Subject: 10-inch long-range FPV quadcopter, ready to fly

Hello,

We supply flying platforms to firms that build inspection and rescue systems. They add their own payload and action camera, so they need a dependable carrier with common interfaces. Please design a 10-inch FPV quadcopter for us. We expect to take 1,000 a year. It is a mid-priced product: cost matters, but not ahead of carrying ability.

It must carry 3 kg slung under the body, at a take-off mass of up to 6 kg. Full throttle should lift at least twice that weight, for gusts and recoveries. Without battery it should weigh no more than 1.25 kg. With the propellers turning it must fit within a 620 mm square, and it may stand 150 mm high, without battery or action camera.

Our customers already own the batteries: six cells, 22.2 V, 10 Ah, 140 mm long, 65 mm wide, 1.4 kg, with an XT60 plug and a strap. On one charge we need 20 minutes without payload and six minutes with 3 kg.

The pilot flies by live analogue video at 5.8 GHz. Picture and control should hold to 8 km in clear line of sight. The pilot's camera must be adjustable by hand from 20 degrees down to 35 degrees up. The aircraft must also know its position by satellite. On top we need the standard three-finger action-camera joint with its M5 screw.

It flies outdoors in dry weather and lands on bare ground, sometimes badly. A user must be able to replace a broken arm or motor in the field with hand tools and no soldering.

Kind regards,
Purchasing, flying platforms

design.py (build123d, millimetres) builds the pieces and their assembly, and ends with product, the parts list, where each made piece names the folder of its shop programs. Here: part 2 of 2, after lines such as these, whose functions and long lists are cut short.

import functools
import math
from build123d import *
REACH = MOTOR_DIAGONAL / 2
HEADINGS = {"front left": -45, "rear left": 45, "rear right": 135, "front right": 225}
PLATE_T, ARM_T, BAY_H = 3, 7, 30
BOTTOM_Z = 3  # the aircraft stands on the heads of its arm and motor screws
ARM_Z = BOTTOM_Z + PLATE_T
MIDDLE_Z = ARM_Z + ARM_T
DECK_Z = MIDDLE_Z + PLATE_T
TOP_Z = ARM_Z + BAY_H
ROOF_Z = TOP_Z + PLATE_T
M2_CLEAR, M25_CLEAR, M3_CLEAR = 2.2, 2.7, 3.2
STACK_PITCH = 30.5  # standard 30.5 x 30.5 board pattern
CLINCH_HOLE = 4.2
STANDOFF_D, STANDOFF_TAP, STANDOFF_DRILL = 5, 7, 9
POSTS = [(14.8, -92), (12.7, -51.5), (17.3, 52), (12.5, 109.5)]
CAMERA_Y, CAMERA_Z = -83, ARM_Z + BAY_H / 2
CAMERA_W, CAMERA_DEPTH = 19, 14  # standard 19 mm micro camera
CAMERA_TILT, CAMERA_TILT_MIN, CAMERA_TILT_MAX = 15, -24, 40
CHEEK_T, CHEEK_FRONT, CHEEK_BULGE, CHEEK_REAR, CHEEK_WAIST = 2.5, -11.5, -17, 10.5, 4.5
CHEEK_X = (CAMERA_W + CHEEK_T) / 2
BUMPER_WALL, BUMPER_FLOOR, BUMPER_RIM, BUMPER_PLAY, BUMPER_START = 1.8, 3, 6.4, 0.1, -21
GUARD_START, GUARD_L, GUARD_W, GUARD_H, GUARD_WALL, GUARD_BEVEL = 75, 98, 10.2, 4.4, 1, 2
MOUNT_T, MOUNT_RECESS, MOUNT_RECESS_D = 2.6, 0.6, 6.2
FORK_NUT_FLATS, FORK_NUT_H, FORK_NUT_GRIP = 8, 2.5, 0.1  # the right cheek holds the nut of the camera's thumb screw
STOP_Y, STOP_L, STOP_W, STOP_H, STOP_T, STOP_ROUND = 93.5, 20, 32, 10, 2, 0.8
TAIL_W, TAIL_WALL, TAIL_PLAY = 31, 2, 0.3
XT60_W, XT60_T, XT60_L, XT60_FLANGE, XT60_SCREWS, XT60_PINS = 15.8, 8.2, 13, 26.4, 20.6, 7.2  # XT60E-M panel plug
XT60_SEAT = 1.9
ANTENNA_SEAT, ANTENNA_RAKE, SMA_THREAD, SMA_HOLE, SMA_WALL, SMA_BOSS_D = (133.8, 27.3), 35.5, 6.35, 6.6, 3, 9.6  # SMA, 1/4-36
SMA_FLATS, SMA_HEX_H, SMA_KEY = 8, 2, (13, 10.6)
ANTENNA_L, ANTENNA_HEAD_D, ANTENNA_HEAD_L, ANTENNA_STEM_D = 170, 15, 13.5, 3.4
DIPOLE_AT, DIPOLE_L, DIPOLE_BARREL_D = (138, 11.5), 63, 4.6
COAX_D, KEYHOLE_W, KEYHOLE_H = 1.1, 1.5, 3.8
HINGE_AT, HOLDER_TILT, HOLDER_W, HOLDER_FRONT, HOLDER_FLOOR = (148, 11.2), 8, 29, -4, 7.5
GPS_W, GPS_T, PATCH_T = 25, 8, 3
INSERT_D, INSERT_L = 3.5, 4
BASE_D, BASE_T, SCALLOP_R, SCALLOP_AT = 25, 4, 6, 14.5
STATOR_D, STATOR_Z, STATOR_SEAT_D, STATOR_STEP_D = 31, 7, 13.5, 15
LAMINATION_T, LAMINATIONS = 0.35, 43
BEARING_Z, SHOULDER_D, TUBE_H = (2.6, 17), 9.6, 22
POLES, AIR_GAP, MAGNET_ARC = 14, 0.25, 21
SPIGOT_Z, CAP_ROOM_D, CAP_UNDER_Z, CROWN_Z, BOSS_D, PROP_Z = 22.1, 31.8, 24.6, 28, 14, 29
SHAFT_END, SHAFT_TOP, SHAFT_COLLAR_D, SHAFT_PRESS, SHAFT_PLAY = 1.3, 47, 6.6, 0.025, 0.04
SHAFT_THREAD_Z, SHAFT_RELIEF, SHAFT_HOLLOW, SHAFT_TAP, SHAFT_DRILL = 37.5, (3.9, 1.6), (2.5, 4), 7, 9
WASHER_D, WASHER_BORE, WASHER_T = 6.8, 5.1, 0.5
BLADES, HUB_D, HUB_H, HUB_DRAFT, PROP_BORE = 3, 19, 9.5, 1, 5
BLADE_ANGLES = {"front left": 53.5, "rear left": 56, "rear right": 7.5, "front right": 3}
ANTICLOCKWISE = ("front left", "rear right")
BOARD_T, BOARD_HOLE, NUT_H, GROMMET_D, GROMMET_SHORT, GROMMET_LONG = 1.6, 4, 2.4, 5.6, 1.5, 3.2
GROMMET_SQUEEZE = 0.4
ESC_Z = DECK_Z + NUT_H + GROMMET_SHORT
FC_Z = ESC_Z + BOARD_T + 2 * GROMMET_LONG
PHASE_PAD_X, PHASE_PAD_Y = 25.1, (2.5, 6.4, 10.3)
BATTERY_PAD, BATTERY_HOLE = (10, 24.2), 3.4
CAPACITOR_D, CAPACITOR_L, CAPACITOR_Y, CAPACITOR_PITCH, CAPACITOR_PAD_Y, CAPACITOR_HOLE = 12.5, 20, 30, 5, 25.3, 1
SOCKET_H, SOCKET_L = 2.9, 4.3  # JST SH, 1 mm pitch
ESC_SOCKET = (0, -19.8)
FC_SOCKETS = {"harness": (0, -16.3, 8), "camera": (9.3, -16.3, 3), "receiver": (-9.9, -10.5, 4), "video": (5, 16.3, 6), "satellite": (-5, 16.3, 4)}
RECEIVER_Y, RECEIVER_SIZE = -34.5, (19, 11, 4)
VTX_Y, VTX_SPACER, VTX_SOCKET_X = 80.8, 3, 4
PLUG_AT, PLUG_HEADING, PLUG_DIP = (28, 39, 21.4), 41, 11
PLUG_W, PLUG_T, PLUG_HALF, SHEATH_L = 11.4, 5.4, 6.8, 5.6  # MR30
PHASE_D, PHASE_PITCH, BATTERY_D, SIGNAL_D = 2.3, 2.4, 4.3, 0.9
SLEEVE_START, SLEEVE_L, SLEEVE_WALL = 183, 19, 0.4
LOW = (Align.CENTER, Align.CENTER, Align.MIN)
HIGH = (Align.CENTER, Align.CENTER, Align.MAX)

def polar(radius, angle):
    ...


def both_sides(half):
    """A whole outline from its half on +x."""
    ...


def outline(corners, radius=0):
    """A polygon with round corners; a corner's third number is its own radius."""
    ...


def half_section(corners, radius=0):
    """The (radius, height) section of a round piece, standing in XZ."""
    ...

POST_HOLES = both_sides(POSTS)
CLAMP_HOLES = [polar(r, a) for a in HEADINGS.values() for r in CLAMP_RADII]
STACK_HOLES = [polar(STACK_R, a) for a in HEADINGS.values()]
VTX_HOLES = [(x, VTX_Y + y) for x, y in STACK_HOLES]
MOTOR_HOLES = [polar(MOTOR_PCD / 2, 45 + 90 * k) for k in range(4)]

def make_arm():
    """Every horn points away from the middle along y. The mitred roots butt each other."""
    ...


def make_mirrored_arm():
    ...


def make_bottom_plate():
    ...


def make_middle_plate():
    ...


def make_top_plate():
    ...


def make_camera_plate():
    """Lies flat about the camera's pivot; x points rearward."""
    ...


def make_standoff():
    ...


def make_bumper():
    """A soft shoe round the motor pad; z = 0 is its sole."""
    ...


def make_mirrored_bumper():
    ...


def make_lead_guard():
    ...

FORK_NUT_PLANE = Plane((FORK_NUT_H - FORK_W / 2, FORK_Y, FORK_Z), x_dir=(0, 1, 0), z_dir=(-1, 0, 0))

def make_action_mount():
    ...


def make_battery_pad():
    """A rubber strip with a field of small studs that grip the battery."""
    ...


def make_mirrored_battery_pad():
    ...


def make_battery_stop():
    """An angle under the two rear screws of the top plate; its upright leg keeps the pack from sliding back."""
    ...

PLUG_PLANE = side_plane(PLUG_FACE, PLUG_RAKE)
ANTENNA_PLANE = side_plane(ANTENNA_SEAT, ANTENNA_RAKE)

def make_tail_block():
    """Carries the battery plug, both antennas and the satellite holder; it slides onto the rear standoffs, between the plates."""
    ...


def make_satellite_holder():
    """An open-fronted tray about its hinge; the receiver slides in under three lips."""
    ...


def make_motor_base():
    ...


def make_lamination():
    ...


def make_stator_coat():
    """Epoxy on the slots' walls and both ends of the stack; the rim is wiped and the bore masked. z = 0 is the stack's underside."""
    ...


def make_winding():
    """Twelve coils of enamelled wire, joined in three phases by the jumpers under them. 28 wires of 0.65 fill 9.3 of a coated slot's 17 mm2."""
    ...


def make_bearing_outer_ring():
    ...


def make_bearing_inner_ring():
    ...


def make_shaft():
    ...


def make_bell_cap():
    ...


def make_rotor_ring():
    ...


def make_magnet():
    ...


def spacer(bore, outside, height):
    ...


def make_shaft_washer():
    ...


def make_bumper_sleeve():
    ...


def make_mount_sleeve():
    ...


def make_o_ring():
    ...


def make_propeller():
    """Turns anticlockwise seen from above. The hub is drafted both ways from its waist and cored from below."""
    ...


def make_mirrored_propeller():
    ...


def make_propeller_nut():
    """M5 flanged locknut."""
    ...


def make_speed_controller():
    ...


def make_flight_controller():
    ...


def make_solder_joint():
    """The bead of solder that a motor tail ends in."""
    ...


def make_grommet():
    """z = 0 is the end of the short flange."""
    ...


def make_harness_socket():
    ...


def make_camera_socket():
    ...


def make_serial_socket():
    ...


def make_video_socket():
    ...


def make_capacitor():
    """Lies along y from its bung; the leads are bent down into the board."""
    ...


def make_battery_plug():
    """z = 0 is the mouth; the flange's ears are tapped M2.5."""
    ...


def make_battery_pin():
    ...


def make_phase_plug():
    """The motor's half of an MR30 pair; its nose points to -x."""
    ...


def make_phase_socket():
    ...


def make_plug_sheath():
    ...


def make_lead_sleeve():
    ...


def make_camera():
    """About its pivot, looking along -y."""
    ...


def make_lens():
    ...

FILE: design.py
def make_video_transmitter():
    with BuildPart() as case:
        Box(29, 35, 4, align=LOW)
        with Locations(*STACK_HOLES):
            Cylinder(2.5, 4.5, align=LOW)
        extrude(Plane.XZ * outline(both_sides([(14.5, 0), (14.5, 4.2), (13, 5.5), (13, 10.4), (12.4, 11)])), 12.5, both=True)
        with Locations((0, 9.7, 5.5)):  # the cover's rear rib
            Box(27.6, 5.6, 4.2, align=LOW)
        with Locations((0, 0, 2)), GridLocations(29, 21.5, 2, 2):  # notches beside the ears
            Box(1.6, 2.6, 4, align=LOW, mode=Mode.SUBTRACT)
        with Locations((0, 0, 11)), GridLocations(3.4, 0, 7, 1):  # cooling fins
            Box(1.6, 25, 4, align=HIGH, mode=Mode.SUBTRACT)
        with Locations((0, 0, 4)), GridLocations(20.5, STACK_PITCH + 0.5, 2, 2):  # the case's own screws
            Cone(1.9, 1.3, 1.6, align=LOW)
            with Locations((0, 0, 1.6)), PolarLocations(0, 2, angular_range=180):
                Box(2, 0.5, 1.6, mode=Mode.SUBTRACT)
        with Locations((0, 0, 2.8)), GridLocations(29, 6.2, 2, 3):
            Cylinder(0.6, 2, rotation=(0, 90, 0), mode=Mode.SUBTRACT)
        with Locations((VTX_SOCKET_X, -15, 4)):  # supply and video socket
            Box(8, 5, SOCKET_H, align=LOW)
        with Locations((5, 12.5, 5.5)):  # MMCX jack
            Cylinder(1.9, 7, rotation=(-90, 0, 0), align=LOW)
        with Locations(*STACK_HOLES):
            Hole(1)
    return case.part


def make_transmitter_spacer():
    return spacer(M2_CLEAR, 4.5, VTX_SPACER)


def make_receiver():
    with BuildPart() as receiver:
        Box(*RECEIVER_SIZE, align=LOW)
        fillet(receiver.edges().filter_by(Axis.X), 1.2)
    return receiver.part


def make_dipole():
    r, stem, end = DIPOLE_BARREL_D / 2, 1.25, DIPOLE_L / 2
    half = [(TAIL_W / 2 + 1.5, r), (TAIL_W / 2 + 2.5, stem), (end - 5, stem), (end - 4.5, stem + 0.25), (end, stem + 0.25, 1), (end, 0)]
    with BuildPart() as dipole:
        revolve(outline(both_sides(half)), Axis.X)
    return dipole.part


def make_satellite_receiver():
    with BuildPart() as module:
        Box(GPS_W, GPS_W, GPS_T - PATCH_T, align=LOW)
    return module.part


def make_satellite_patch():
    with BuildPart() as patch:
        Box(GPS_W - 0.6, GPS_W - 0.6, PATCH_T, align=LOW)
        fillet(patch.edges().filter_by(Axis.Z), 2)
    return patch.part


def hexagon(flats, height, bore=0):
    with BuildPart() as nut:
        with BuildSketch():
            RegularPolygon(flats / 2, 6, major_radius=False)
        extrude(amount=height)
        bevel = min(0.35, height / 5)
        revolve(half_section([(0, 0), (flats / 2, 0), (0.58 * flats, bevel), (0.58 * flats, height - bevel), (flats / 2, height), (0, height)]), mode=Mode.INTERSECT)
        if bore:
            Hole(bore / 2)
    return nut.part


def make_antenna_jack():
    """SMA bulkhead jack of the transmitter's pigtail; z = 0 is the outer face of its seat."""
    with BuildPart() as jack:
        add(Pos(Z=-SMA_WALL - SMA_HEX_H) * hexagon(SMA_FLATS, SMA_HEX_H))
        with Locations((0, 0, -SMA_WALL)):
            Cylinder(SMA_THREAD / 2, SMA_WALL + 7, align=LOW)
            Cylinder(1.8, 7, align=HIGH)
    return jack.part


def make_antenna_jack_nut():
    return hexagon(SMA_FLATS, 1.8, SMA_THREAD)


def make_antenna_plug():
    with BuildPart() as plug:
        add(Pos(Z=2.5) * hexagon(SMA_FLATS, 7))
        with Locations((0, 0, 9.5)):
            Cylinder(3.4, 1.5, align=LOW)
        Cylinder(SMA_THREAD / 2, 7, align=LOW, mode=Mode.SUBTRACT)
    return plug.part


def make_antenna_stem():
    r, neck = ANTENNA_STEM_D / 2, ANTENNA_L - ANTENNA_HEAD_L
    with BuildPart() as stem:
        revolve(half_section([(0, 11), (3, 11), (3, 21), (2.3, 22), (2.3, 28), (r, 29), (r, neck - 5), (2.6, neck - 4), (2.6, neck), (0, neck)]))
    return stem.part


def make_antenna_head():
    r, neck = ANTENNA_HEAD_D / 2, ANTENNA_L - ANTENNA_HEAD_L
    with BuildPart() as head:
        revolve(half_section([(0, neck), (r + 0.3, neck, 2), (r + 0.3, neck + 3), (r, neck + 3.3), (r - 0.3, ANTENNA_L, 2), (0, ANTENNA_L)]))
    return head.part


# ---------------------------------------------------------------- screws and nuts

def screw(d, length, head, key):
    """head: its (radius, height) outline above the bearing face; key: the socket across flats."""
    top = head[-1][1]
    with BuildPart() as bolt:
        revolve(half_section([(0, -length), (0.38 * d, -length), (d / 2, 0.12 * d - length), (d / 2, 0), *head, (0, top)]))
        with BuildSketch(Plane.XY.offset(top)):
            RegularPolygon(key / 2, 6, major_radius=False)
        extrude(amount=-0.6 * top, mode=Mode.SUBTRACT)
    return bolt.part


def cap_screw(d, length):
    r, key = {2: (1.9, 1.5), 3: (2.75, 2.5)}[d]
    return screw(d, length, [(r, 0), (r, d, 0.1 * d)], key)


def button_screw(d, length):
    r, high, key = {2.5: (2.35, 1.4, 1.5), 3: (2.85, 1.65, 2)}[d]
    return screw(d, length, [(r, 0), (r, 0.15 * high), (0.8 * r, 0.72 * high, 1.5), (0.45 * r, high)], key)


def make_arm_screw():
    return cap_screw(3, 16)


def make_motor_screw():
    return cap_screw(3, 14)


def make_stack_screw():
    return cap_screw(3, 30)


def make_camera_screw():
    return cap_screw(2, 6)


def make_transmitter_screw():
    return cap_screw(2, 10)


def make_frame_screw():
    return button_screw(3, 8)


def make_mount_screw():
    return button_screw(3, 10)


def make_tail_screw():
    return button_screw(2.5, 6)


def make_end_bolt():
    return screw(3, 5, [(3.5, 0), (3.5, 1.5, 0.4)], 2)


def make_stack_nut():
    return hexagon(5.5, NUT_H, 3)


def make_fork_nut():
    return hexagon(FORK_NUT_FLATS, FORK_NUT_H, 5)


def make_press_nut():
    with BuildPart() as nut:
        revolve(half_section([(1.5, -0.9), (CLINCH_HOLE / 2, -0.9), (CLINCH_HOLE / 2, 0), (3.15, 0), (3.15, 1.5, 0.2), (1.5, 1.5)]))
    return nut.part


def make_insert():
    with BuildPart() as insert:
        Cylinder(INSERT_D / 2, INSERT_L, align=HIGH)
        Hole(1.25)
    return insert.part


# ---------------------------------------------------------------- places

UPSIDE_DOWN = Rot(X=180)
ARMS = {name: Rot(Z=heading) for name, heading in HEADINGS.items()}
MOTORS = {name: arm * Pos(REACH, 0, MIDDLE_Z) for name, arm in ARMS.items()}
ROTORS = {name: Pos(*polar(REACH, HEADINGS[name]), MIDDLE_Z) * Rot(Z=angle) for name, angle in BLADE_ANGLES.items()}
SIGNS = {name: tuple(math.copysign(1, v) for v in polar(1, heading)) for name, heading in HEADINGS.items()}
PLUGS = {name: Pos(x * PLUG_AT[0], y * PLUG_AT[1], PLUG_AT[2]) * Rot(Z=math.degrees(math.atan2(y * polar(1, PLUG_HEADING)[1], x * polar(1, PLUG_HEADING)[0]))) * Rot(Y=PLUG_DIP) for name, (x, y) in SIGNS.items()}
CAMERA = Pos(0, CAMERA_Y, CAMERA_Z) * Rot(X=-CAMERA_TILT)
HOLDER = Pos(0, *HINGE_AT) * Rot(X=HOLDER_TILT)
SATELLITE = HOLDER * Pos(0, HOLDER_FRONT + 1.6 + GPS_W / 2, HOLDER_FLOOR)
TRANSMITTER = Pos(0, VTX_Y, ARM_Z + VTX_SPACER)
SOCKETS = {name: Pos(x, y, FC_Z + BOARD_T) * Rot(Z=180 * (y > 0)) for name, (x, y, poles) in FC_SOCKETS.items()}
HARNESS_START = Pos(*ESC_SOCKET, ESC_Z) * Rot(Y=180)
BATTERY_PLUG, ANTENNA = PLUG_PLANE.location, ANTENNA_PLANE.location
SIDES = [Rot(Y=90), Rot(Y=-90)]


# ---------------------------------------------------------------- wiring

def at(place, *point):
    return (place * Pos(*point)).position


def cable(d, colour, corners, first="frame"):
    """Straight runs through the corners, joined by bends of a little over three diameters' radius."""
    corners = [Vector(c) for c in corners]
    ways = [(b - a).normalized() for a, b in zip(corners, corners[1:])]
    stations = [(corners[0], ways[0])]
    for corner, before, after in zip(corners[1:], ways, ways[1:]):
        lead = max(3.1 * d, 4) * math.tan(math.radians(before.get_angle(after)) / 2)
        stations += [(corner - before * lead, before), (corner + after * lead, after)]
    stations.append((corners[-1], ways[-1]))
    through = [[first if k == 0 else "frame", [round(v, 2) for v in point], [round(v, 3) for v in way]] for k, (point, way) in enumerate(stations)]
    return {"d": d, "finish": f"{colour} rubber", "through": through}


def lanes(colours):
    """Each wire of a flat lead with its offset from the middle."""
    return [(colour, k - (len(colours) - 1) / 2) for k, colour in enumerate(colours)]


def phase_leads(name):
    """Three wires from the winding along the arm to the plug, and three tails from its socket, between the boards, to the solder tab."""
    arm, plug, (sx, sy) = ARMS[name], PLUGS[name], SIGNS[name]
    lying, end = MIDDLE_Z + SLEEVE_WALL + PHASE_D / 2 + 0.1, PLUG_HALF + SHEATH_L
    for lane, pad_y in zip((1, 0, -1), PHASE_PAD_Y):
        v = lane * PHASE_PITCH * sx * sy
        yield cable(PHASE_D, "black", [at(arm, REACH - 10.6, v, MIDDLE_Z + BASE_T + 0.8), at(arm, REACH - 15.5, v, lying), at(arm, GUARD_START - 3, v, lying), at(plug, end + 3, v, 0), at(plug, PLUG_HALF, v, 0)])
        level, pad_z = at(plug, -end - 1.2, v, 0), ESC_Z + BOARD_T + PHASE_D / 2
        turn = Vector(sx * (6.6 - lane * PHASE_PITCH), sy * (22.9 + 1.4 * lane), pad_z + 3.4)  # a millimetre under the flight controller's edge
        crest = level + (turn - level) * 0.45
        over_battery_lead = crest.X, crest.Y, pad_z + BATTERY_D + 0.9
        yield cable(PHASE_D, "black", [at(plug, -PLUG_HALF, v, 0), level, over_battery_lead, turn, (turn.X, sy * pad_y, pad_z + 1.7),
                                       (sx * (PHASE_PAD_X - 5), sy * pad_y, pad_z + 1.7), (sx * PHASE_PAD_X, sy * pad_y, pad_z)])


def battery_leads():
    lying = ESC_Z + BOARD_T + BATTERY_D / 2
    for colour, side in (("black", 1), ("red", -1)):
        x, pin = side * BATTERY_PAD[0], side * XT60_PINS / 2
        yield cable(BATTERY_D, colour, [(x, BATTERY_PAD[1], lying), (x, 40, lying), (x, 58, 28), (x, 85, 27), at(BATTERY_PLUG, pin, 0, -XT60_L - 10.5), at(BATTERY_PLUG, pin, 0, -XT60_L - 3)])


def signal_leads():
    def mouth(socket, lane, out=0):
        return at(socket, lane, -SOCKET_L / 2 - 1 - out, SOCKET_H / 2)

    for colour, k in lanes(["red", "black", "yellow", "blue", "white", "white", "white", "white"]):
        low, high = mouth(HARNESS_START, -k), mouth(SOCKETS["harness"], k)
        yield cable(SIGNAL_D, colour, [low, (k, -28, low.Z), (k, -28, high.Z), high])
    for colour, k in lanes(["red", "black", "yellow"]):
        back = CAMERA_DEPTH / 2 + 1.5  # the lead sags by the 10 mm of slack that the camera's tilt takes up
        yield cable(SIGNAL_D, colour, [at(CAMERA, k, back, 5.5), at(CAMERA, k, back + 6, 5.5), (1 + k, -60, 10), (6 + k, -46, 25), mouth(SOCKETS["camera"], k, 10), mouth(SOCKETS["camera"], k)], "camera")
    for colour, k in lanes(["red", "red", "black", "black", "yellow", "white"]):
        socket, far = SOCKETS["video"], at(TRANSMITTER, VTX_SOCKET_X + k, -17.5, 4 + SOCKET_H / 2)
        yield cable(SIGNAL_D, colour, [mouth(socket, -k), mouth(socket, -k, 33), far - Vector(0, 7, 0), far])
    for colour, k in lanes(["white", "yellow", "black", "red"]):
        socket, far = SOCKETS["satellite"], at(SATELLITE, k, -GPS_W / 2, 1.5)
        yield cable(SIGNAL_D, colour, [mouth(socket, -k), mouth(socket, -k, 30), (k - 1, 84, 32), (k - 2, 104, 17), (k - 3.4, 119.5, 17), (k, 131, 17), at(SATELLITE, k, -GPS_W / 2 - 4, 1.5), far])
    for colour, k in lanes(["red", "black", "white", "green"]):
        start = mouth(SOCKETS["receiver"], k)
        yield cable(SIGNAL_D, colour, [start, (start.X, RECEIVER_Y, start.Z), (-6.5 + k, RECEIVER_Y, DECK_Z + RECEIVER_SIZE[2])])
    yield cable(1.8, "black", [at(TRANSMITTER, 5, 19.5, 5.5), at(TRANSMITTER, 5, 25, 5.5), at(ANTENNA, 0, 0, -20), at(ANTENNA, 0, 0, -SMA_WALL - 7)])
    low, (y, z) = DECK_Z + 1.2, DIPOLE_AT
    yield cable(COAX_D, "grey", [(-8, RECEIVER_Y + RECEIVER_SIZE[1] / 2, low), (-8, 45, low), (-7, 62, 21), (-7, 98, 21), (-5, 116, z), (0, 128, z), (0, y - DIPOLE_BARREL_D / 2, z)])


if __name__ == "__main__":
    arm, mirrored_arm, camera_plate, standoff, guard = make_arm(), make_mirrored_arm(), make_camera_plate(), make_standoff(), make_lead_guard()
    bumper, mirrored_bumper, propeller, mirrored_propeller = make_bumper(), make_mirrored_bumper(), make_propeller(), make_mirrored_propeller()
    base, lamination, stator_coat, winding = make_motor_base(), make_lamination(), make_stator_coat(), make_winding()
    outer_ring, inner_ring, solder_joint = make_bearing_outer_ring(), make_bearing_inner_ring(), make_solder_joint()
    shaft, cap, ring, magnet, washer, o_ring = make_shaft(), make_bell_cap(), make_rotor_ring(), make_magnet(), make_shaft_washer(), make_o_ring()
    end_bolt, propeller_nut, press_nut, stack_nut, insert = make_end_bolt(), make_propeller_nut(), make_press_nut(), make_stack_nut(), make_insert()
    arm_screw, motor_screw, stack_screw, frame_screw, mount_screw = make_arm_screw(), make_motor_screw(), make_stack_screw(), make_frame_screw(), make_mount_screw()
    camera_screw, transmitter_screw, tail_screw, transmitter_spacer = make_camera_screw(), make_transmitter_screw(), make_tail_screw(), make_transmitter_spacer()
    grommet, harness_socket, serial_socket, battery_pin = make_grommet(), make_harness_socket(), make_serial_socket(), make_battery_pin()
    phase_plug, phase_socket, sheath, sleeve = make_phase_plug(), make_phase_socket(), make_plug_sheath(), make_lead_sleeve()
    bumper_sleeve, mount_sleeve = make_bumper_sleeve(), make_mount_sleeve()
    clockwise = [name for name in HEADINGS if name not in ANTICLOCKWISE]

    assembly = Compound(children=[
        Pos(Z=BOTTOM_Z) * make_bottom_plate(),  # Bottom plate-1
        *[ARMS[name] * Pos(Z=ARM_Z + ARM_T / 2) * arm for name in clockwise],  # Arm
        *[ARMS[name] * Pos(Z=ARM_Z + ARM_T / 2) * mirrored_arm for name in ANTICLOCKWISE],  # Mirrored arm
        Pos(Z=MIDDLE_Z) * make_middle_plate(),  # Middle plate-1
        Pos(Z=TOP_Z) * make_top_plate(),  # Top plate-1
        *[Plane((x, CAMERA_Y, CAMERA_Z), x_dir=(0, 1, 0), z_dir=(1, 0, 0)).location * camera_plate for x in (CHEEK_X, -CHEEK_X)],  # Camera plate
        *[Pos(x, y, ARM_Z) * standoff for x, y in POST_HOLES],  # Standoff
        *[Pos(x, y, DECK_Z) * press_nut for x, y in CLAMP_HOLES],  # Press nut
        *[Pos(x, y, BOTTOM_Z) * UPSIDE_DOWN * arm_screw for x, y in CLAMP_HOLES],  # Arm screw
        *[Pos(x, y, BOTTOM_Z) * UPSIDE_DOWN * frame_screw for x, y in POST_HOLES],  # Frame screw
        *[Pos(x, y, ROOF_Z) * frame_screw for x, y in both_sides(POSTS[2:3])],  # Frame screw
        *[Pos(x, y, ROOF_Z + MOUNT_T - MOUNT_RECESS) * mount_screw for x, y in both_sides(POSTS[:2])],  # Mount screw
        *[Pos(x, y, ROOF_Z + STOP_T) * mount_screw for x, y in both_sides(POSTS[3:])],  # Mount screw
        Pos(Z=ROOF_Z) * make_action_mount(),  # Action mount-1
        Pos(Z=ROOF_Z) * FORK_NUT_PLANE.location * make_fork_nut(),  # Fork nut-1
        *[Pos(x, y, ROOF_Z) * mount_sleeve for x, y in both_sides(POSTS[:2])],  # Mount sleeve
        Pos(Z=ROOF_Z) * make_battery_pad(),  # Left battery pad-1
        Pos(Z=ROOF_Z) * make_mirrored_battery_pad(),  # Right battery pad-1
        Pos(Z=ROOF_Z) * make_battery_stop(),  # Battery stop-1
        *[MOTORS[name] * Pos(Z=-ARM_T - BUMPER_FLOOR) * bumper for name in clockwise],  # Bumper A
        *[MOTORS[name] * Pos(Z=-ARM_T - BUMPER_FLOOR) * mirrored_bumper for name in ANTICLOCKWISE],  # Bumper B
        *[place * Pos(u, v, -ARM_T - BUMPER_FLOOR) * bumper_sleeve for place in MOTORS.values() for u, v in MOTOR_HOLES],  # Bumper sleeve
        *[place * Pos(GUARD_START, 0, MIDDLE_Z) * guard for place in ARMS.values()],  # Lead guard
        *[place * Pos(SLEEVE_START, 0, MIDDLE_Z) * sleeve for place in ARMS.values()],  # Lead sleeve
        *[place * Pos(u, v, -ARM_T - BUMPER_FLOOR) * UPSIDE_DOWN * motor_screw for place in MOTORS.values() for u, v in MOTOR_HOLES],  # Motor screw
        *[place * base for place in MOTORS.values()],  # Motor base
        *[place * Pos(Z=STATOR_Z + k * LAMINATION_T) * lamination for place in MOTORS.values() for k in range(LAMINATIONS)],  # Stator lamination
        *[place * Pos(Z=STATOR_Z) * stator_coat for place in MOTORS.values()],  # Stator resin coat
        *[place * winding for place in MOTORS.values()],  # Stator winding
        *[place * Pos(Z=z) * outer_ring for place in MOTORS.values() for z in BEARING_Z],  # Bearing outer ring
        *[place * Pos(Z=z) * inner_ring for place in ROTORS.values() for z in BEARING_Z],  # Bearing inner ring
        *[place * shaft for place in ROTORS.values()],  # Motor shaft
        *[place * cap for place in ROTORS.values()],  # Bell cap
        *[place * ring for place in ROTORS.values()],  # Rotor ring
        *[place * Rot(Z=360 / POLES * k - MAGNET_ARC / 2) * magnet for place in ROTORS.values() for k in range(POLES)],  # Magnet
        *[place * Pos(Z=BEARING_Z[0] - WASHER_T) * washer for place in ROTORS.values()],  # Shaft washer
        *[place * Pos(Z=(SHAFT_END + BEARING_Z[0] - WASHER_T) / 2) * o_ring for place in ROTORS.values()],  # O-ring
        *[place * Pos(Z=SHAFT_END) * UPSIDE_DOWN * end_bolt for place in ROTORS.values()],  # End bolt
        *[ROTORS[name] * Pos(Z=PROP_Z) * propeller for name in ANTICLOCKWISE],  # Propeller CCW
        *[ROTORS[name] * Pos(Z=PROP_Z) * mirrored_propeller for name in clockwise],  # Propeller CW
        *[place * Pos(Z=PROP_Z + HUB_H) * propeller_nut for place in ROTORS.values()],  # Propeller nut
        *[place * phase_plug for place in PLUGS.values()],  # Phase plug
        *[place * phase_socket for place in PLUGS.values()],  # Phase socket
        *[place * Rot(Z=turn) * Pos(PLUG_HALF) * sheath for place in PLUGS.values() for turn in (0, 180)],  # Plug sheath
        *[Pos(x, y, BOTTOM_Z) * UPSIDE_DOWN * stack_screw for x, y in STACK_HOLES],  # Stack screw
        *[Pos(x, y, DECK_Z) * stack_nut for x, y in STACK_HOLES],  # Stack nut
        *[Pos(x, y, ESC_Z - GROMMET_SHORT) * grommet for x, y in STACK_HOLES],  # Grommet
        *[Pos(x, y, FC_Z + BOARD_T + GROMMET_SHORT) * UPSIDE_DOWN * grommet for x, y in STACK_HOLES],  # Grommet
        *[Pos(x, y, FC_Z + BOARD_T + GROMMET_SHORT - GROMMET_SQUEEZE) * stack_nut for x, y in STACK_HOLES],  # Stack nut
        Pos(Z=ESC_Z) * make_speed_controller(),  # Speed controller-1
        *[Pos(sx * PHASE_PAD_X, sy * y, ESC_Z + BOARD_T) * solder_joint for sx, sy in SIGNS.values() for y in PHASE_PAD_Y],  # Solder joint
        Pos(Z=FC_Z) * make_flight_controller(),  # Flight controller-1
        Pos(0, CAPACITOR_Y, DECK_Z + CAPACITOR_D / 2) * make_capacitor(),  # Capacitor-1
        *[place * harness_socket for place in (HARNESS_START, SOCKETS["harness"])],  # Harness socket
        SOCKETS["camera"] * make_camera_socket(),  # Camera socket-1
        SOCKETS["video"] * make_video_socket(),  # Video socket-1
        *[SOCKETS[name] * serial_socket for name in ("receiver", "satellite")],  # Serial socket
        CAMERA * make_camera(),  # Camera-1
        CAMERA * make_lens(),  # Lens-1
        *[CAMERA * side * Pos(Z=CAMERA_W / 2 + CHEEK_T) * camera_screw for side in SIDES],  # Camera screw
        TRANSMITTER * make_video_transmitter(),  # Video transmitter-1
        *[Pos(x, y, ARM_Z) * transmitter_spacer for x, y in VTX_HOLES],  # Transmitter spacer
        *[Pos(x, y, BOTTOM_Z) * UPSIDE_DOWN * transmitter_screw for x, y in VTX_HOLES],  # Transmitter screw
        Pos(0, RECEIVER_Y, DECK_Z) * make_receiver(),  # Receiver-1
        make_tail_block(),  # Tail block-1
        BATTERY_PLUG * make_battery_plug(),  # Battery plug-1
        *[BATTERY_PLUG * Pos(side * XT60_PINS / 2) * battery_pin for side in (1, -1)],  # Battery pin
        *[BATTERY_PLUG * Pos(side * XT60_SCREWS / 2, 0, -0.6) * tail_screw for side in (1, -1)],  # Plug screw
        *[HOLDER * side * Pos(Z=TAIL_W / 2) * tail_screw for side in SIDES],  # Tail screw
        HOLDER * make_satellite_holder(),  # Satellite holder-1
        *[HOLDER * side * Pos(Z=TAIL_W / 2 - TAIL_WALL) * insert for side in SIDES],  # Insert
        SATELLITE * make_satellite_receiver(),  # Satellite receiver-1
        SATELLITE * Pos(Z=GPS_T - PATCH_T) * make_satellite_patch(),  # Satellite patch-1
        Pos(0, *DIPOLE_AT) * make_dipole(),  # Receiver antenna-1
        ANTENNA * make_antenna_jack(),  # Antenna jack-1
        ANTENNA * make_antenna_jack_nut(),  # Antenna jack nut-1
        ANTENNA * make_antenna_plug(),  # Antenna plug-1
        ANTENNA * make_antenna_stem(),  # Antenna stem-1
        ANTENNA * make_antenna_head(),  # Antenna head-1
    ])

    UP, DOWN = [0, 0, 1], [0, 0, -1]
    ARM_ALLOY = {"material": "aluminium 7075-T6", "finish": "#26272a anodised aluminium"}
    PLATE_ALLOY = {**ARM_ALLOY, "material": "aluminium 6061-T6"}
    LAMINATE = {"material": "phenolic laminate", "finish": "#26272a plastic"}
    BLADE_NYLON = {"material": "PA6-GF30", "finish": "#46484d plastic"}
    SOFT, NYLON = {"material": "TPU", "finish": "#282b31 plastic"}, {"material": "PA12", "finish": "#282b31 plastic"}
    ANODISED = "#2c2e33 anodised aluminium"

    def copies(piece, first, count=1):
        return [f"{piece}-{first + k}" for k in range(count)]

    def of_motor(n, piece, each=1):
        return copies(piece, each * (n - 1) + 1, each)

    def put(names, way, travel):
        return {"put": names, "from": [round(v, 4) for v in way], "travel": travel}

    def thread(male, d, pitch, start, end):
        return {"male": male, "d": d, "pitch": pitch, "from": list(start), "to": list(end)}

    def unit(name, finish, material, grams, *threads):
        return {"bought": name, "finish": finish, "material": material, "grams": grams, **({"threads": list(threads)} if threads else {})}

    def fastener(name):
        return {"bought": name, "finish": "blackened steel"}

    NUMBERS = {name: n for n, name in enumerate(HEADINGS, 1)}
    PROPELLERS = {name: f"Propeller {hand}-{k}" for hand, names in (("CCW", ANTICLOCKWISE), ("CW", clockwise)) for k, name in enumerate(names, 1)}
    ARM_COPIES = {NUMBERS[name]: f"{piece}-{k}" for piece, names in (("Arm", clockwise), ("Mirrored arm", ANTICLOCKWISE)) for k, name in enumerate(names, 1)}
    BUMPERS = copies("Bumper A", 1, 2) + copies("Bumper B", 1, 2)
    PLUG_WAY, ANTENNA_WAY = PLUG_PLANE.z_dir, ANTENNA_PLANE.z_dir

    def rotor_copies(name):
        n = NUMBERS[name]
        singles = ("Motor shaft", "Bell cap", "Rotor ring", "Shaft washer", "O-ring", "End bolt", "Propeller nut")
        return [f"{piece}-{n}" for piece in singles] + of_motor(n, "Bearing inner ring", 2) + of_motor(n, "Magnet", POLES) + [PROPELLERS[name]]

    def motor_joins(n):
        sheets = of_motor(n, "Stator lamination", LAMINATIONS)
        return [*[[c, f"Motor base-{n}", "press"] for c in of_motor(n, "Bearing outer ring", 2)],
                *[[*pair, "glue"] for pair in zip(sheets, sheets[1:])],  # bonding varnish, cured on a mandrel with the bore's flat
                *[[c, f"Motor base-{n}", "glue"] for c in sheets],
                *[[c, f"Rotor ring-{n}", "glue"] for c in of_motor(n, "Magnet", POLES)],
                [f"Stator resin coat-{n}", sheets[-1], "glue"], [f"Stator winding-{n}", f"Stator resin coat-{n}", "tie"],  # fused on as powder; wound round the coated teeth and varnished
                [f"Bell cap-{n}", f"Motor shaft-{n}", "press"], [f"Rotor ring-{n}", f"Bell cap-{n}", "glue"],
                [f"Lead guard-{n}", ARM_COPIES[n], "glue"],  # double-sided tape, which peels off when a motor is changed
                [f"Lead sleeve-{n}", ARM_COPIES[n], "glue"]]  # it is shrunk onto the three leads and only lies on the arm

    def locked_threads():
        """Pairs that go together with medium-strength thread lock, and come undone with the key."""
        def standoffs(posts):
            return [f"Standoff-{POST_HOLES.index(at) + 1}" for at in both_sides(posts)]

        for n in NUMBERS.values():
            yield f"End bolt-{n}", f"Motor shaft-{n}"
            yield from ((c, f"Motor base-{n}") for c in of_motor(n, "Motor screw", 4))
        yield from zip(copies("Arm screw", 1, 8), copies("Press nut", 1, 8))
        yield from zip(copies("Frame screw", 1, 10), standoffs(POSTS) + standoffs(POSTS[2:3]))
        yield from zip(copies("Mount screw", 1, 6), standoffs(POSTS[:2]) + standoffs(POSTS[3:]))
        yield from zip(copies("Stack nut", 1, 8), 2 * copies("Stack screw", 1, 4))
        yield from ((c, "Video transmitter-1") for c in copies("Transmitter screw", 1, 4))
        yield from ((c, "Camera-1") for c in copies("Camera screw", 1, 2))
        yield from ((c, "Battery plug-1") for c in copies("Plug screw", 1, 2))
        yield from zip(copies("Tail screw", 1, 2), copies("Insert", 1, 2))

    def motor_steps(n):
        lower, upper = zip(of_motor(n, "Bearing outer ring", 2), of_motor(n, "Bearing inner ring", 2))
        first, *sheets = of_motor(n, "Stator lamination", LAMINATIONS)
        # The finished bell is balanced to G2.5 with dabs of epoxy under its rim
        return [{"group": f"bell {n}", "steps": [{"put": [f"Bell cap-{n}"]}, put([f"Motor shaft-{n}"], DOWN, 30), put([f"Rotor ring-{n}"], DOWN, 30), put(of_motor(n, "Magnet", POLES), DOWN, 25)]},
                {"group": f"stator {n}", "steps": [{"put": [first]}, *[put([c], UP, 3) for c in sheets],
                                                   {"put": [f"Stator resin coat-{n}"], "in_place": "poured"}, {"put": [f"Stator winding-{n}"], "in_place": "wound"}]},
                {"group": f"motor {n}", "steps": [{"put": [f"Motor base-{n}"]}, put(list(lower), DOWN, 12), put(list(upper), UP, 10), put([f"@stator {n}"], UP, 20), put([f"@bell {n}"], UP, 30),
                                                  put([f"Shaft washer-{n}"], DOWN, 6), put([f"O-ring-{n}"], DOWN, 6), put([f"End bolt-{n}"], DOWN, 10)]}]

    def plug_steps(name):
        n, out = NUMBERS[name], PLUGS[name].x_axis.direction
        outer, inner = of_motor(n, "Plug sheath", 2)
        return [{"group": f"plug {n}", "steps": [{"put": [f"Phase socket-{n}"]}, put([inner], -out, 8), put([f"Phase plug-{n}"], out, 8), put([outer], out, 8)]}, put([f"@plug {n}"], UP, 30)]

    product = {
        "name": "X10 10-inch long-range FPV quadcopter",
        "yearly": 1000,
        "pieces": {
            "Bottom plate": {"folder": "bottom_plate", **PLATE_ALLOY},
            "Arm": {"folder": "arm", **ARM_ALLOY},
            "Mirrored arm": {"folder": "mirrored_arm", **ARM_ALLOY},
            "Middle plate": {"folder": "middle_plate", **PLATE_ALLOY},
            "Top plate": {"folder": "top_plate", **PLATE_ALLOY},
            "Camera plate": {"folder": "camera_plate", **LAMINATE},
            "Action mount": {"folder": "action_mount", **SOFT},
            "Bumper A": {"folder": "bumper_a", **SOFT},
            "Bumper B": {"folder": "bumper_b", **SOFT},
            "Left battery pad": {"folder": "left_battery_pad", "material": "rubber EPDM", "finish": "#3a3b3f rubber"},
            "Right battery pad": {"folder": "right_battery_pad", "material": "rubber EPDM", "finish": "#3a3b3f rubber"},
            "Battery stop": {"folder": "battery_stop", **PLATE_ALLOY},
            "Lead guard": {"folder": "lead_guard", "material": "PC", "finish": "#3c3d40 plastic"},
            "Tail block": {"folder": "tail_block", **NYLON},
            "Satellite holder": {"folder": "satellite_holder", **NYLON},
            "Motor base": {"folder": "motor_base", "material": "aluminium 6061-T6", "finish": ANODISED, "threads": [thread(False, 3, 0.5, (u, v, 0), (u, v, BASE_T)) for u, v in MOTOR_HOLES]},
            "Stator lamination": {"folder": "stator_lamination", "material": "electrical steel M270-35A", "finish": "steel"},
            "Motor shaft": {"folder": "motor_shaft", "material": "stainless steel 420", "finish": "stainless steel",
                            "threads": [thread(True, 5, 0.8, (0, 0, SHAFT_THREAD_Z), (0, 0, SHAFT_TOP)), thread(False, 3, 0.5, (0, 0, SHAFT_END), (0, 0, SHAFT_END + SHAFT_TAP))]},
            "Bell cap": {"folder": "bell_cap", "material": "aluminium 7075-T6", "finish": ANODISED},
            "Rotor ring": {"folder": "rotor_ring", "material": "mild steel S235", "finish": "#34363b paint"},
            "Shaft washer": {"folder": "shaft_washer", "material": "brass C360", "finish": "brass"},
            "Propeller CCW": {"folder": "propeller_ccw", **BLADE_NYLON},
            "Propeller CW": {"folder": "propeller_cw", **BLADE_NYLON},
            "Speed controller": {"folder": "speed_controller", "material": "FR4", "finish": "black plastic"},
            "Flight controller": {"folder": "flight_controller", "material": "FR4", "finish": "black plastic"},

            "Stator winding": unit("enamelled copper wire 0.6 mm, class H, two in hand, wound as 12 coils of 7 turns in delta", "copper", "copper", 19),
            "Stator resin coat": unit("epoxy resin for coating stator slots, class H", "#4f8a4a plastic", "resin", 1.3),
            "Magnet": unit("arc magnet N48SH 15 x 6 x 1", "nickel", "neodymium", 0.66),
            "Bearing outer ring": {"bought": "BEARING 685"},
            "Bearing inner ring": {"bought": "BEARING 685"},
            "O-ring": {"bought": "ORING 5x1"},
            "End bolt": unit("wafer head screw M3x5", "blackened steel", "steel", 0.7, thread(True, 3, 0.5, (0, 0, 0), (0, 0, -5))),
            "Propeller nut": unit("flanged nylon-insert locknut M5", "blackened steel", "steel", 1.8, thread(False, 5, 0.8, (0, 0, 0), (0, 0, 6.4))),
            "Press nut": fastener("CLINCH M3"),  # pressed in after anodising
            "Arm screw": fastener("ISO4762 M3x16"),
            "Motor screw": fastener("ISO4762 M3x14"),
            "Stack screw": fastener("ISO4762 M3x30"),
            "Camera screw": fastener("ISO4762 M2x6"),
            "Transmitter screw": fastener("ISO4762 M2x10"),
            "Frame screw": fastener("ISO7380 M3x8"),
            "Mount screw": fastener("ISO7380 M3x10"),
            "Tail screw": fastener("ISO7380 M2.5x6"),
            "Plug screw": {"bought": "ISO7380 M2.5x6", "finish": "stainless steel"},
            "Stack nut": fastener("ISO4032 M3"),
            "Fork nut": fastener("ISO4035 M5"),
            "Insert": {"bought": "INSERT M2.5x4"},
            "Standoff": unit("round aluminium standoff 5 x 30, tapped M3 at both ends", ANODISED, "aluminium", 1.3,
                             thread(False, 3, 0.5, (0, 0, 0), (0, 0, STANDOFF_TAP)), thread(False, 3, 0.5, (0, 0, BAY_H), (0, 0, BAY_H - STANDOFF_TAP))),
            "Bumper sleeve": unit("aluminium spacer 3.2 x 4.5 x 3", "aluminium", "aluminium", 0.06),
            "Mount sleeve": unit("aluminium spacer 3.2 x 4.5 x 2", "aluminium", "aluminium", 0.04),
            "Transmitter spacer": unit("nylon spacer 2.2 x 4.5 x 3", "black plastic", "PA6", 0.05),
            "Grommet": unit("silicone damping grommet M3 for 4 mm board holes", "#23262c rubber", "silicone", 0.1),
            "Lead sleeve": unit("heat-shrink sleeve 8 mm", "black rubber", "rubber", 0.2),
            "Phase plug": unit("MR30 three-pole plug pair with sheaths", "#f2b91c plastic", "PA6", 1.5),
            "Phase socket": unit("MR30 three-pole plug pair with sheaths", "#f2b91c plastic", "PA6", 1.3),
            "Plug sheath": unit("MR30 three-pole plug pair with sheaths", "black plastic", "PA6", 0.2),
            "Battery plug": unit("XT60E-M panel plug, 60 A", "black plastic", "PA6", 2.5, *[thread(False, 2.5, 0.45, (x, 0, -XT60_SEAT), (x, 0, -XT60_SEAT - 4)) for x in (XT60_SCREWS / 2, -XT60_SCREWS / 2)]),
            "Battery pin": unit("XT60E-M panel plug, 60 A", "gold", "brass", 1.1),
            "Solder joint": unit("lead-free solder SAC305", "#d4d6d9 steel", "tin", 0.1),
            "Capacitor": unit("low-ESR electrolytic capacitor 1000 uF 35 V, 12.5 x 20", "#4d5220 plastic", "aluminium", 3.8),
            "Harness socket": unit("JST SH 8-pole socket with plug", "white plastic", "PA6", 0.3),
            "Camera socket": unit("JST SH 3-pole socket with plug", "white plastic", "PA6", 0.15),
            "Serial socket": unit("JST SH 4-pole socket with plug", "white plastic", "PA6", 0.2),
            "Video socket": unit("JST SH 6-pole socket with plug", "white plastic", "PA6", 0.25),
            "Camera": unit("FPV camera 19 mm, 1500 TVL, 5 V 0.6 W", "#1d1e21 plastic", "ABS", 8, *[thread(False, 2, 0.4, (x, 0, 0), (x - math.copysign(4.5, x), 0, 0)) for x in (CAMERA_W / 2, -CAMERA_W / 2)]),
            "Lens": unit("FPV camera 19 mm, 1500 TVL, 5 V 0.6 W", "#4a5468 glass", "glass", 0.2),
            "Video transmitter": unit("video transmitter 5.8 GHz 2.5 W with heat sink, 9 V", "#55585c anodised aluminium", "aluminium", 24, *[thread(False, 2, 0.4, (x, y, 0), (x, y, 4.5)) for x, y in STACK_HOLES]),
            "Receiver": unit("radio receiver 2.4 GHz in shrink sleeve, 5 V", "#77797c plastic", "FR4", 1.5),
            "Receiver antenna": unit("T dipole antenna 2.4 GHz", "black rubber", "rubber", 1.5),
            "Satellite receiver": unit("satellite receiver module 25 x 25, 5 V", "#b9805c plastic", "FR4", 4),
            "Satellite patch": unit("satellite receiver module 25 x 25, 5 V", "white plastic", "ceramic", 8),
            "Antenna jack": unit("SMA bulkhead jack with nut and MMCX pigtail", "gold", "brass", 3.5, thread(True, SMA_THREAD, 0.706, (0, 0, -SMA_WALL), (0, 0, 7))),
            "Antenna jack nut": unit("SMA bulkhead jack with nut and MMCX pigtail", "gold", "brass", 0.4, thread(False, SMA_THREAD, 0.706, (0, 0, 0), (0, 0, 1.8))),
            "Antenna plug": unit("video antenna 5.8 GHz, 170 mm, SMA", "gold", "brass", 2.5, thread(False, SMA_THREAD, 0.706, (0, 0, 2.5), (0, 0, 7))),
            "Antenna stem": unit("video antenna 5.8 GHz, 170 mm, SMA", "#17191e plastic", "copper", 6),
            "Antenna head": unit("video antenna 5.8 GHz, 170 mm, SMA", "#6d6a68 plastic", "PC", 2.5),
        },
        "bodies": {"frame": [], **{f"{name} rotor": rotor_copies(name) for name in HEADINGS}, "camera": ["Camera-1", "Lens-1", *copies("Camera screw", 1, 2)]},
        "joins": [*[join for n in NUMBERS.values() for join in motor_joins(n)],
                  *[[*pair, "glue"] for pair in locked_threads()],  # thread lock
                  *[[c, "Middle plate-1", "press"] for c in copies("Press nut", 1, 8)],
                  *[[c, "Satellite holder-1", "press"] for c in copies("Insert", 1, 2)],  # knurled, and set with heat
                  ["Fork nut-1", "Action mount-1", "press"],
                  ["Left battery pad-1", "Top plate-1", "glue"], ["Right battery pad-1", "Top plate-1", "glue"],
                  ["Receiver-1", "Middle plate-1", "glue"], ["Satellite receiver-1", "Satellite holder-1", "glue"],  # foam tape
                  ["Receiver antenna-1", "Tail block-1", "glue"],
                  *[[c, "Speed controller-1", "solder"] for c in ("Capacitor-1", "Harness socket-1", *copies("Solder joint", 1, 12))],
                  *[[c, "Flight controller-1", "solder"] for c in ("Harness socket-2", "Camera socket-1", "Video socket-1", *copies("Serial socket", 1, 2))]],
        "joints": [*[{"name": f"{name} rotor", "type": "hinge", "on": "frame", "moves": f"{name} rotor", "at": list(ROTORS[name].position), "axis": UP if name in ANTICLOCKWISE else DOWN} for name in HEADINGS],
                   {"name": "camera tilt", "type": "hinge", "on": "frame", "moves": "camera", "at": [0, CAMERA_Y, CAMERA_Z], "axis": [-1, 0, 0], "range": [CAMERA_TILT_MIN - CAMERA_TILT, CAMERA_TILT_MAX - CAMERA_TILT],
                    "holds_by": ["Camera screw-1", "Camera plate-1"]}],
        "stops": [{"joint": "camera tilt", "at": CAMERA_TILT_MAX - CAMERA_TILT, "between": ["Camera-1", "Top plate-1"]},
                  {"joint": "camera tilt", "at": CAMERA_TILT_MIN - CAMERA_TILT, "between": ["Camera-1", "Bottom plate-1"]}],
        # 900 rpm/V is 0.0106 N m/A: 30 A lasting, 55 A peak, 19,980 rpm unloaded at 22.2 V
        # A propeller lifts its quarter of 6 kg at 10,200 rpm and 0.24 N m, and gives 36 N at the peak torque. Its locknut's 2 kN hold it by friction with 2.4 N m
        "drives": [{"joint": f"{name} rotor", "by": [f"Stator winding-{n}", f"Rotor ring-{n}"], "rated": 0.32, "peak": 0.58, "speed": 19980 * 6, "brake": False} for name, n in NUMBERS.items()],
        "tools": [{"on": "Bottom plate-1", "at": [0, 0, BOTTOM_Z], "payload_kg": 3}],
        "balances": True,
        # Rails
        #   22.2 V from a six-cell pack, 25.2 V when full: XT60 plug, two 12 AWG leads, speed controller; 22.8 A unladen, just under 60 A at rated load,
        #     72 to 85 A at the motors' lasting torque, some 200 A at full thrust. 40 V transistors, 36 V converters, and a suppressor on each board
        #     The flight controller reads the shunts, and lets more than 60 A pass for seconds only
        #   22.2 V, 0.7 A through the harness to the flight controller, whose converters give the next three
        #   9 V, 1.2 A drawn, over two contacts each way: video transmitter.  5 V, 0.5 A drawn: camera, radio receiver, satellite receiver, and 3.3 V for processor and sensors
        #   no fuse, as on all such aircraft: the flight controller watches the pack's voltage and current. The pack and its strap are fitted before a flight
        # Drives and inputs
        #   each motor: one 55 A bridge of the speed controller, by three 18 AWG leads and an MR30 pair; no brake, and no encoder (back-EMF)
        #   motor commands, current signal and telemetry: the eight-wire harness
        #   camera: video input, three wires.  Video transmitter: video output and a serial line, six wires; coax to the SMA jack
        #   radio and satellite receivers: a serial port each, four wires in the same order of pins; coax to the dipole
        #   stop: the pilot's arming switch and the failsafe, by radio; pulling the XT60 plug cuts everything
        "cables": [*[lead for name in HEADINGS for lead in phase_leads(name)], *battery_leads(), *signal_leads()],
        "order": [
            *[step for n in NUMBERS.values() for step in motor_steps(n)],
            {"group": "clamp", "steps": [{"put": ["Middle plate-1"]}, put(copies("Press nut", 1, 8), UP, 5)]},
            {"group": "speed board", "steps": [{"put": ["Speed controller-1"]}, put(copies("Grommet", 1, 4), UP, 8), put(["Harness socket-1"], DOWN, 5), put(["Capacitor-1"], UP, 12),
                                               put(copies("Solder joint", 1, 12), UP, 4)]},  # the tails are soldered on and bent in a jig, before the board goes in
            {"group": "flight board", "steps": [{"put": ["Flight controller-1"]}, put(copies("Grommet", 5, 4), DOWN, 8), put(["Harness socket-2", "Camera socket-1", "Video socket-1", *copies("Serial socket", 1, 2)], UP, 5)]},
            {"group": "camera bay", "steps": [{"put": ["Camera-1", "Lens-1"]}, put(["Camera plate-1"], [1, 0, 0], 5), put(["Camera screw-1"], [1, 0, 0], 10),
                                              put(["Camera plate-2"], [-1, 0, 0], 5), put(["Camera screw-2"], [-1, 0, 0], 10)]},
            {"group": "mount", "steps": [{"put": ["Action mount-1"]}, put(["Fork nut-1"], [-1, 0, 0], 5)]},
            {"group": "holder", "steps": [{"put": ["Satellite holder-1"]}, put(["Insert-1"], [1, 0, 0], 8), put(["Insert-2"], [-1, 0, 0], 8),
                                          put(["Satellite receiver-1", "Satellite patch-1"], -HOLDER.y_axis.direction, 32)]},
            {"group": "tail", "steps": [{"put": ["Tail block-1"]}, {"put": ["Battery plug-1", *copies("Battery pin", 1, 2)], "path": [list(PLUG_WAY * -10), [0, 0, -40]]},
                                        put(copies("Plug screw", 1, 2), PLUG_WAY, 10),
                                        put(["Antenna jack-1"], -ANTENNA_WAY, 50), put(["Antenna jack nut-1"], ANTENNA_WAY, 12), put(["Receiver antenna-1"], [-1, 0, 0], 55),
                                        put(["@holder"], [0, 1, 0], 20), put(["Tail screw-1"], [1, 0, 0], 10), put(["Tail screw-2"], [-1, 0, 0], 10)]},
            {"put": ["Bottom plate-1"]},
            *[put([ARM_COPIES[n]], UP, 12) for n in NUMBERS.values()],
            put(["@clamp"], UP, 12), put(copies("Arm screw", 1, 8), DOWN, 22),
            put(copies("Stack screw", 1, 4), DOWN, 36), put(copies("Stack nut", 1, 4), UP, 22),
            put(copies("Standoff", 1, 8), UP, 35), put(copies("Frame screw", 1, 8), DOWN, 14),
            put(BUMPERS, DOWN, 14), put(copies("Bumper sleeve", 1, 16), DOWN, 6),
            *[step for n in NUMBERS.values() for step in (put([f"@motor {n}"], UP, 30), put(of_motor(n, "Motor screw", 4), DOWN, 20))],
            put(copies("Lead sleeve", 1, 4), UP, 8),  # they come on the motors' leads, and the motors' halves of the plugs too
            put(copies("Lead guard", 1, 4), UP, 8),
            put(["@speed board"], UP, 25),
            *[step for name in HEADINGS for step in plug_steps(name)],
            put(["@flight board"], UP, 15), put(copies("Stack nut", 5, 4), UP, 8), put(["Receiver-1"], UP, 25),
            put(copies("Transmitter spacer", 1, 4), UP, 35), put(["Video transmitter-1"], UP, 35), put(copies("Transmitter screw", 1, 4), DOWN, 15),
            put(["@camera bay"], UP, 40), put(["@tail"], UP, 40),
            put(["Top plate-1"], UP, 15), put(copies("Frame screw", 9, 2), UP, 14), put(["@mount"], UP, 8),
            put(copies("Mount sleeve", 1, 4), UP, 6), put(["Battery stop-1"], UP, 12), put(copies("Mount screw", 1, 6), UP, 22),
            put(["Left battery pad-1", "Right battery pad-1"], UP, 8),
            put(["Antenna plug-1", "Antenna stem-1", "Antenna head-1"], ANTENNA_WAY, 12),
            put(list(PROPELLERS.values()), UP, 22), put(copies("Propeller nut", 1, 4), UP, 14)],
        "show": [{"move": {"camera tilt": -CAMERA_TILT}, "seconds": 0.7},
                 {"move": {f"{name} rotor": 360 for name in HEADINGS}, "seconds": 1.3},
                 {"move": {**{f"{name} rotor": 2160 for name in HEADINGS}, "camera tilt": CAMERA_TILT_MAX - CAMERA_TILT}, "seconds": 2.5, "steady": True},
                 {"move": {**{f"{name} rotor": 2880 for name in HEADINGS}, "camera tilt": 0}, "seconds": 1.5}],
        "spec": {"grams": 1028, "volts": 22.2,
                 # full thrust, which gives the 6 kg take-off mass 2.4 g; the 1.4 kg pack lies on the top plate, the 3 kg payload hangs under the bottom plate
                 "loads": [*[{"on": f"Motor shaft-{n}", "newtons": 36, "way": UP} for n in NUMBERS.values()], {"on": "Top plate-1", "newtons": 34, "way": DOWN}, {"on": "Bottom plate-1", "newtons": 72, "way": DOWN}]},
    }
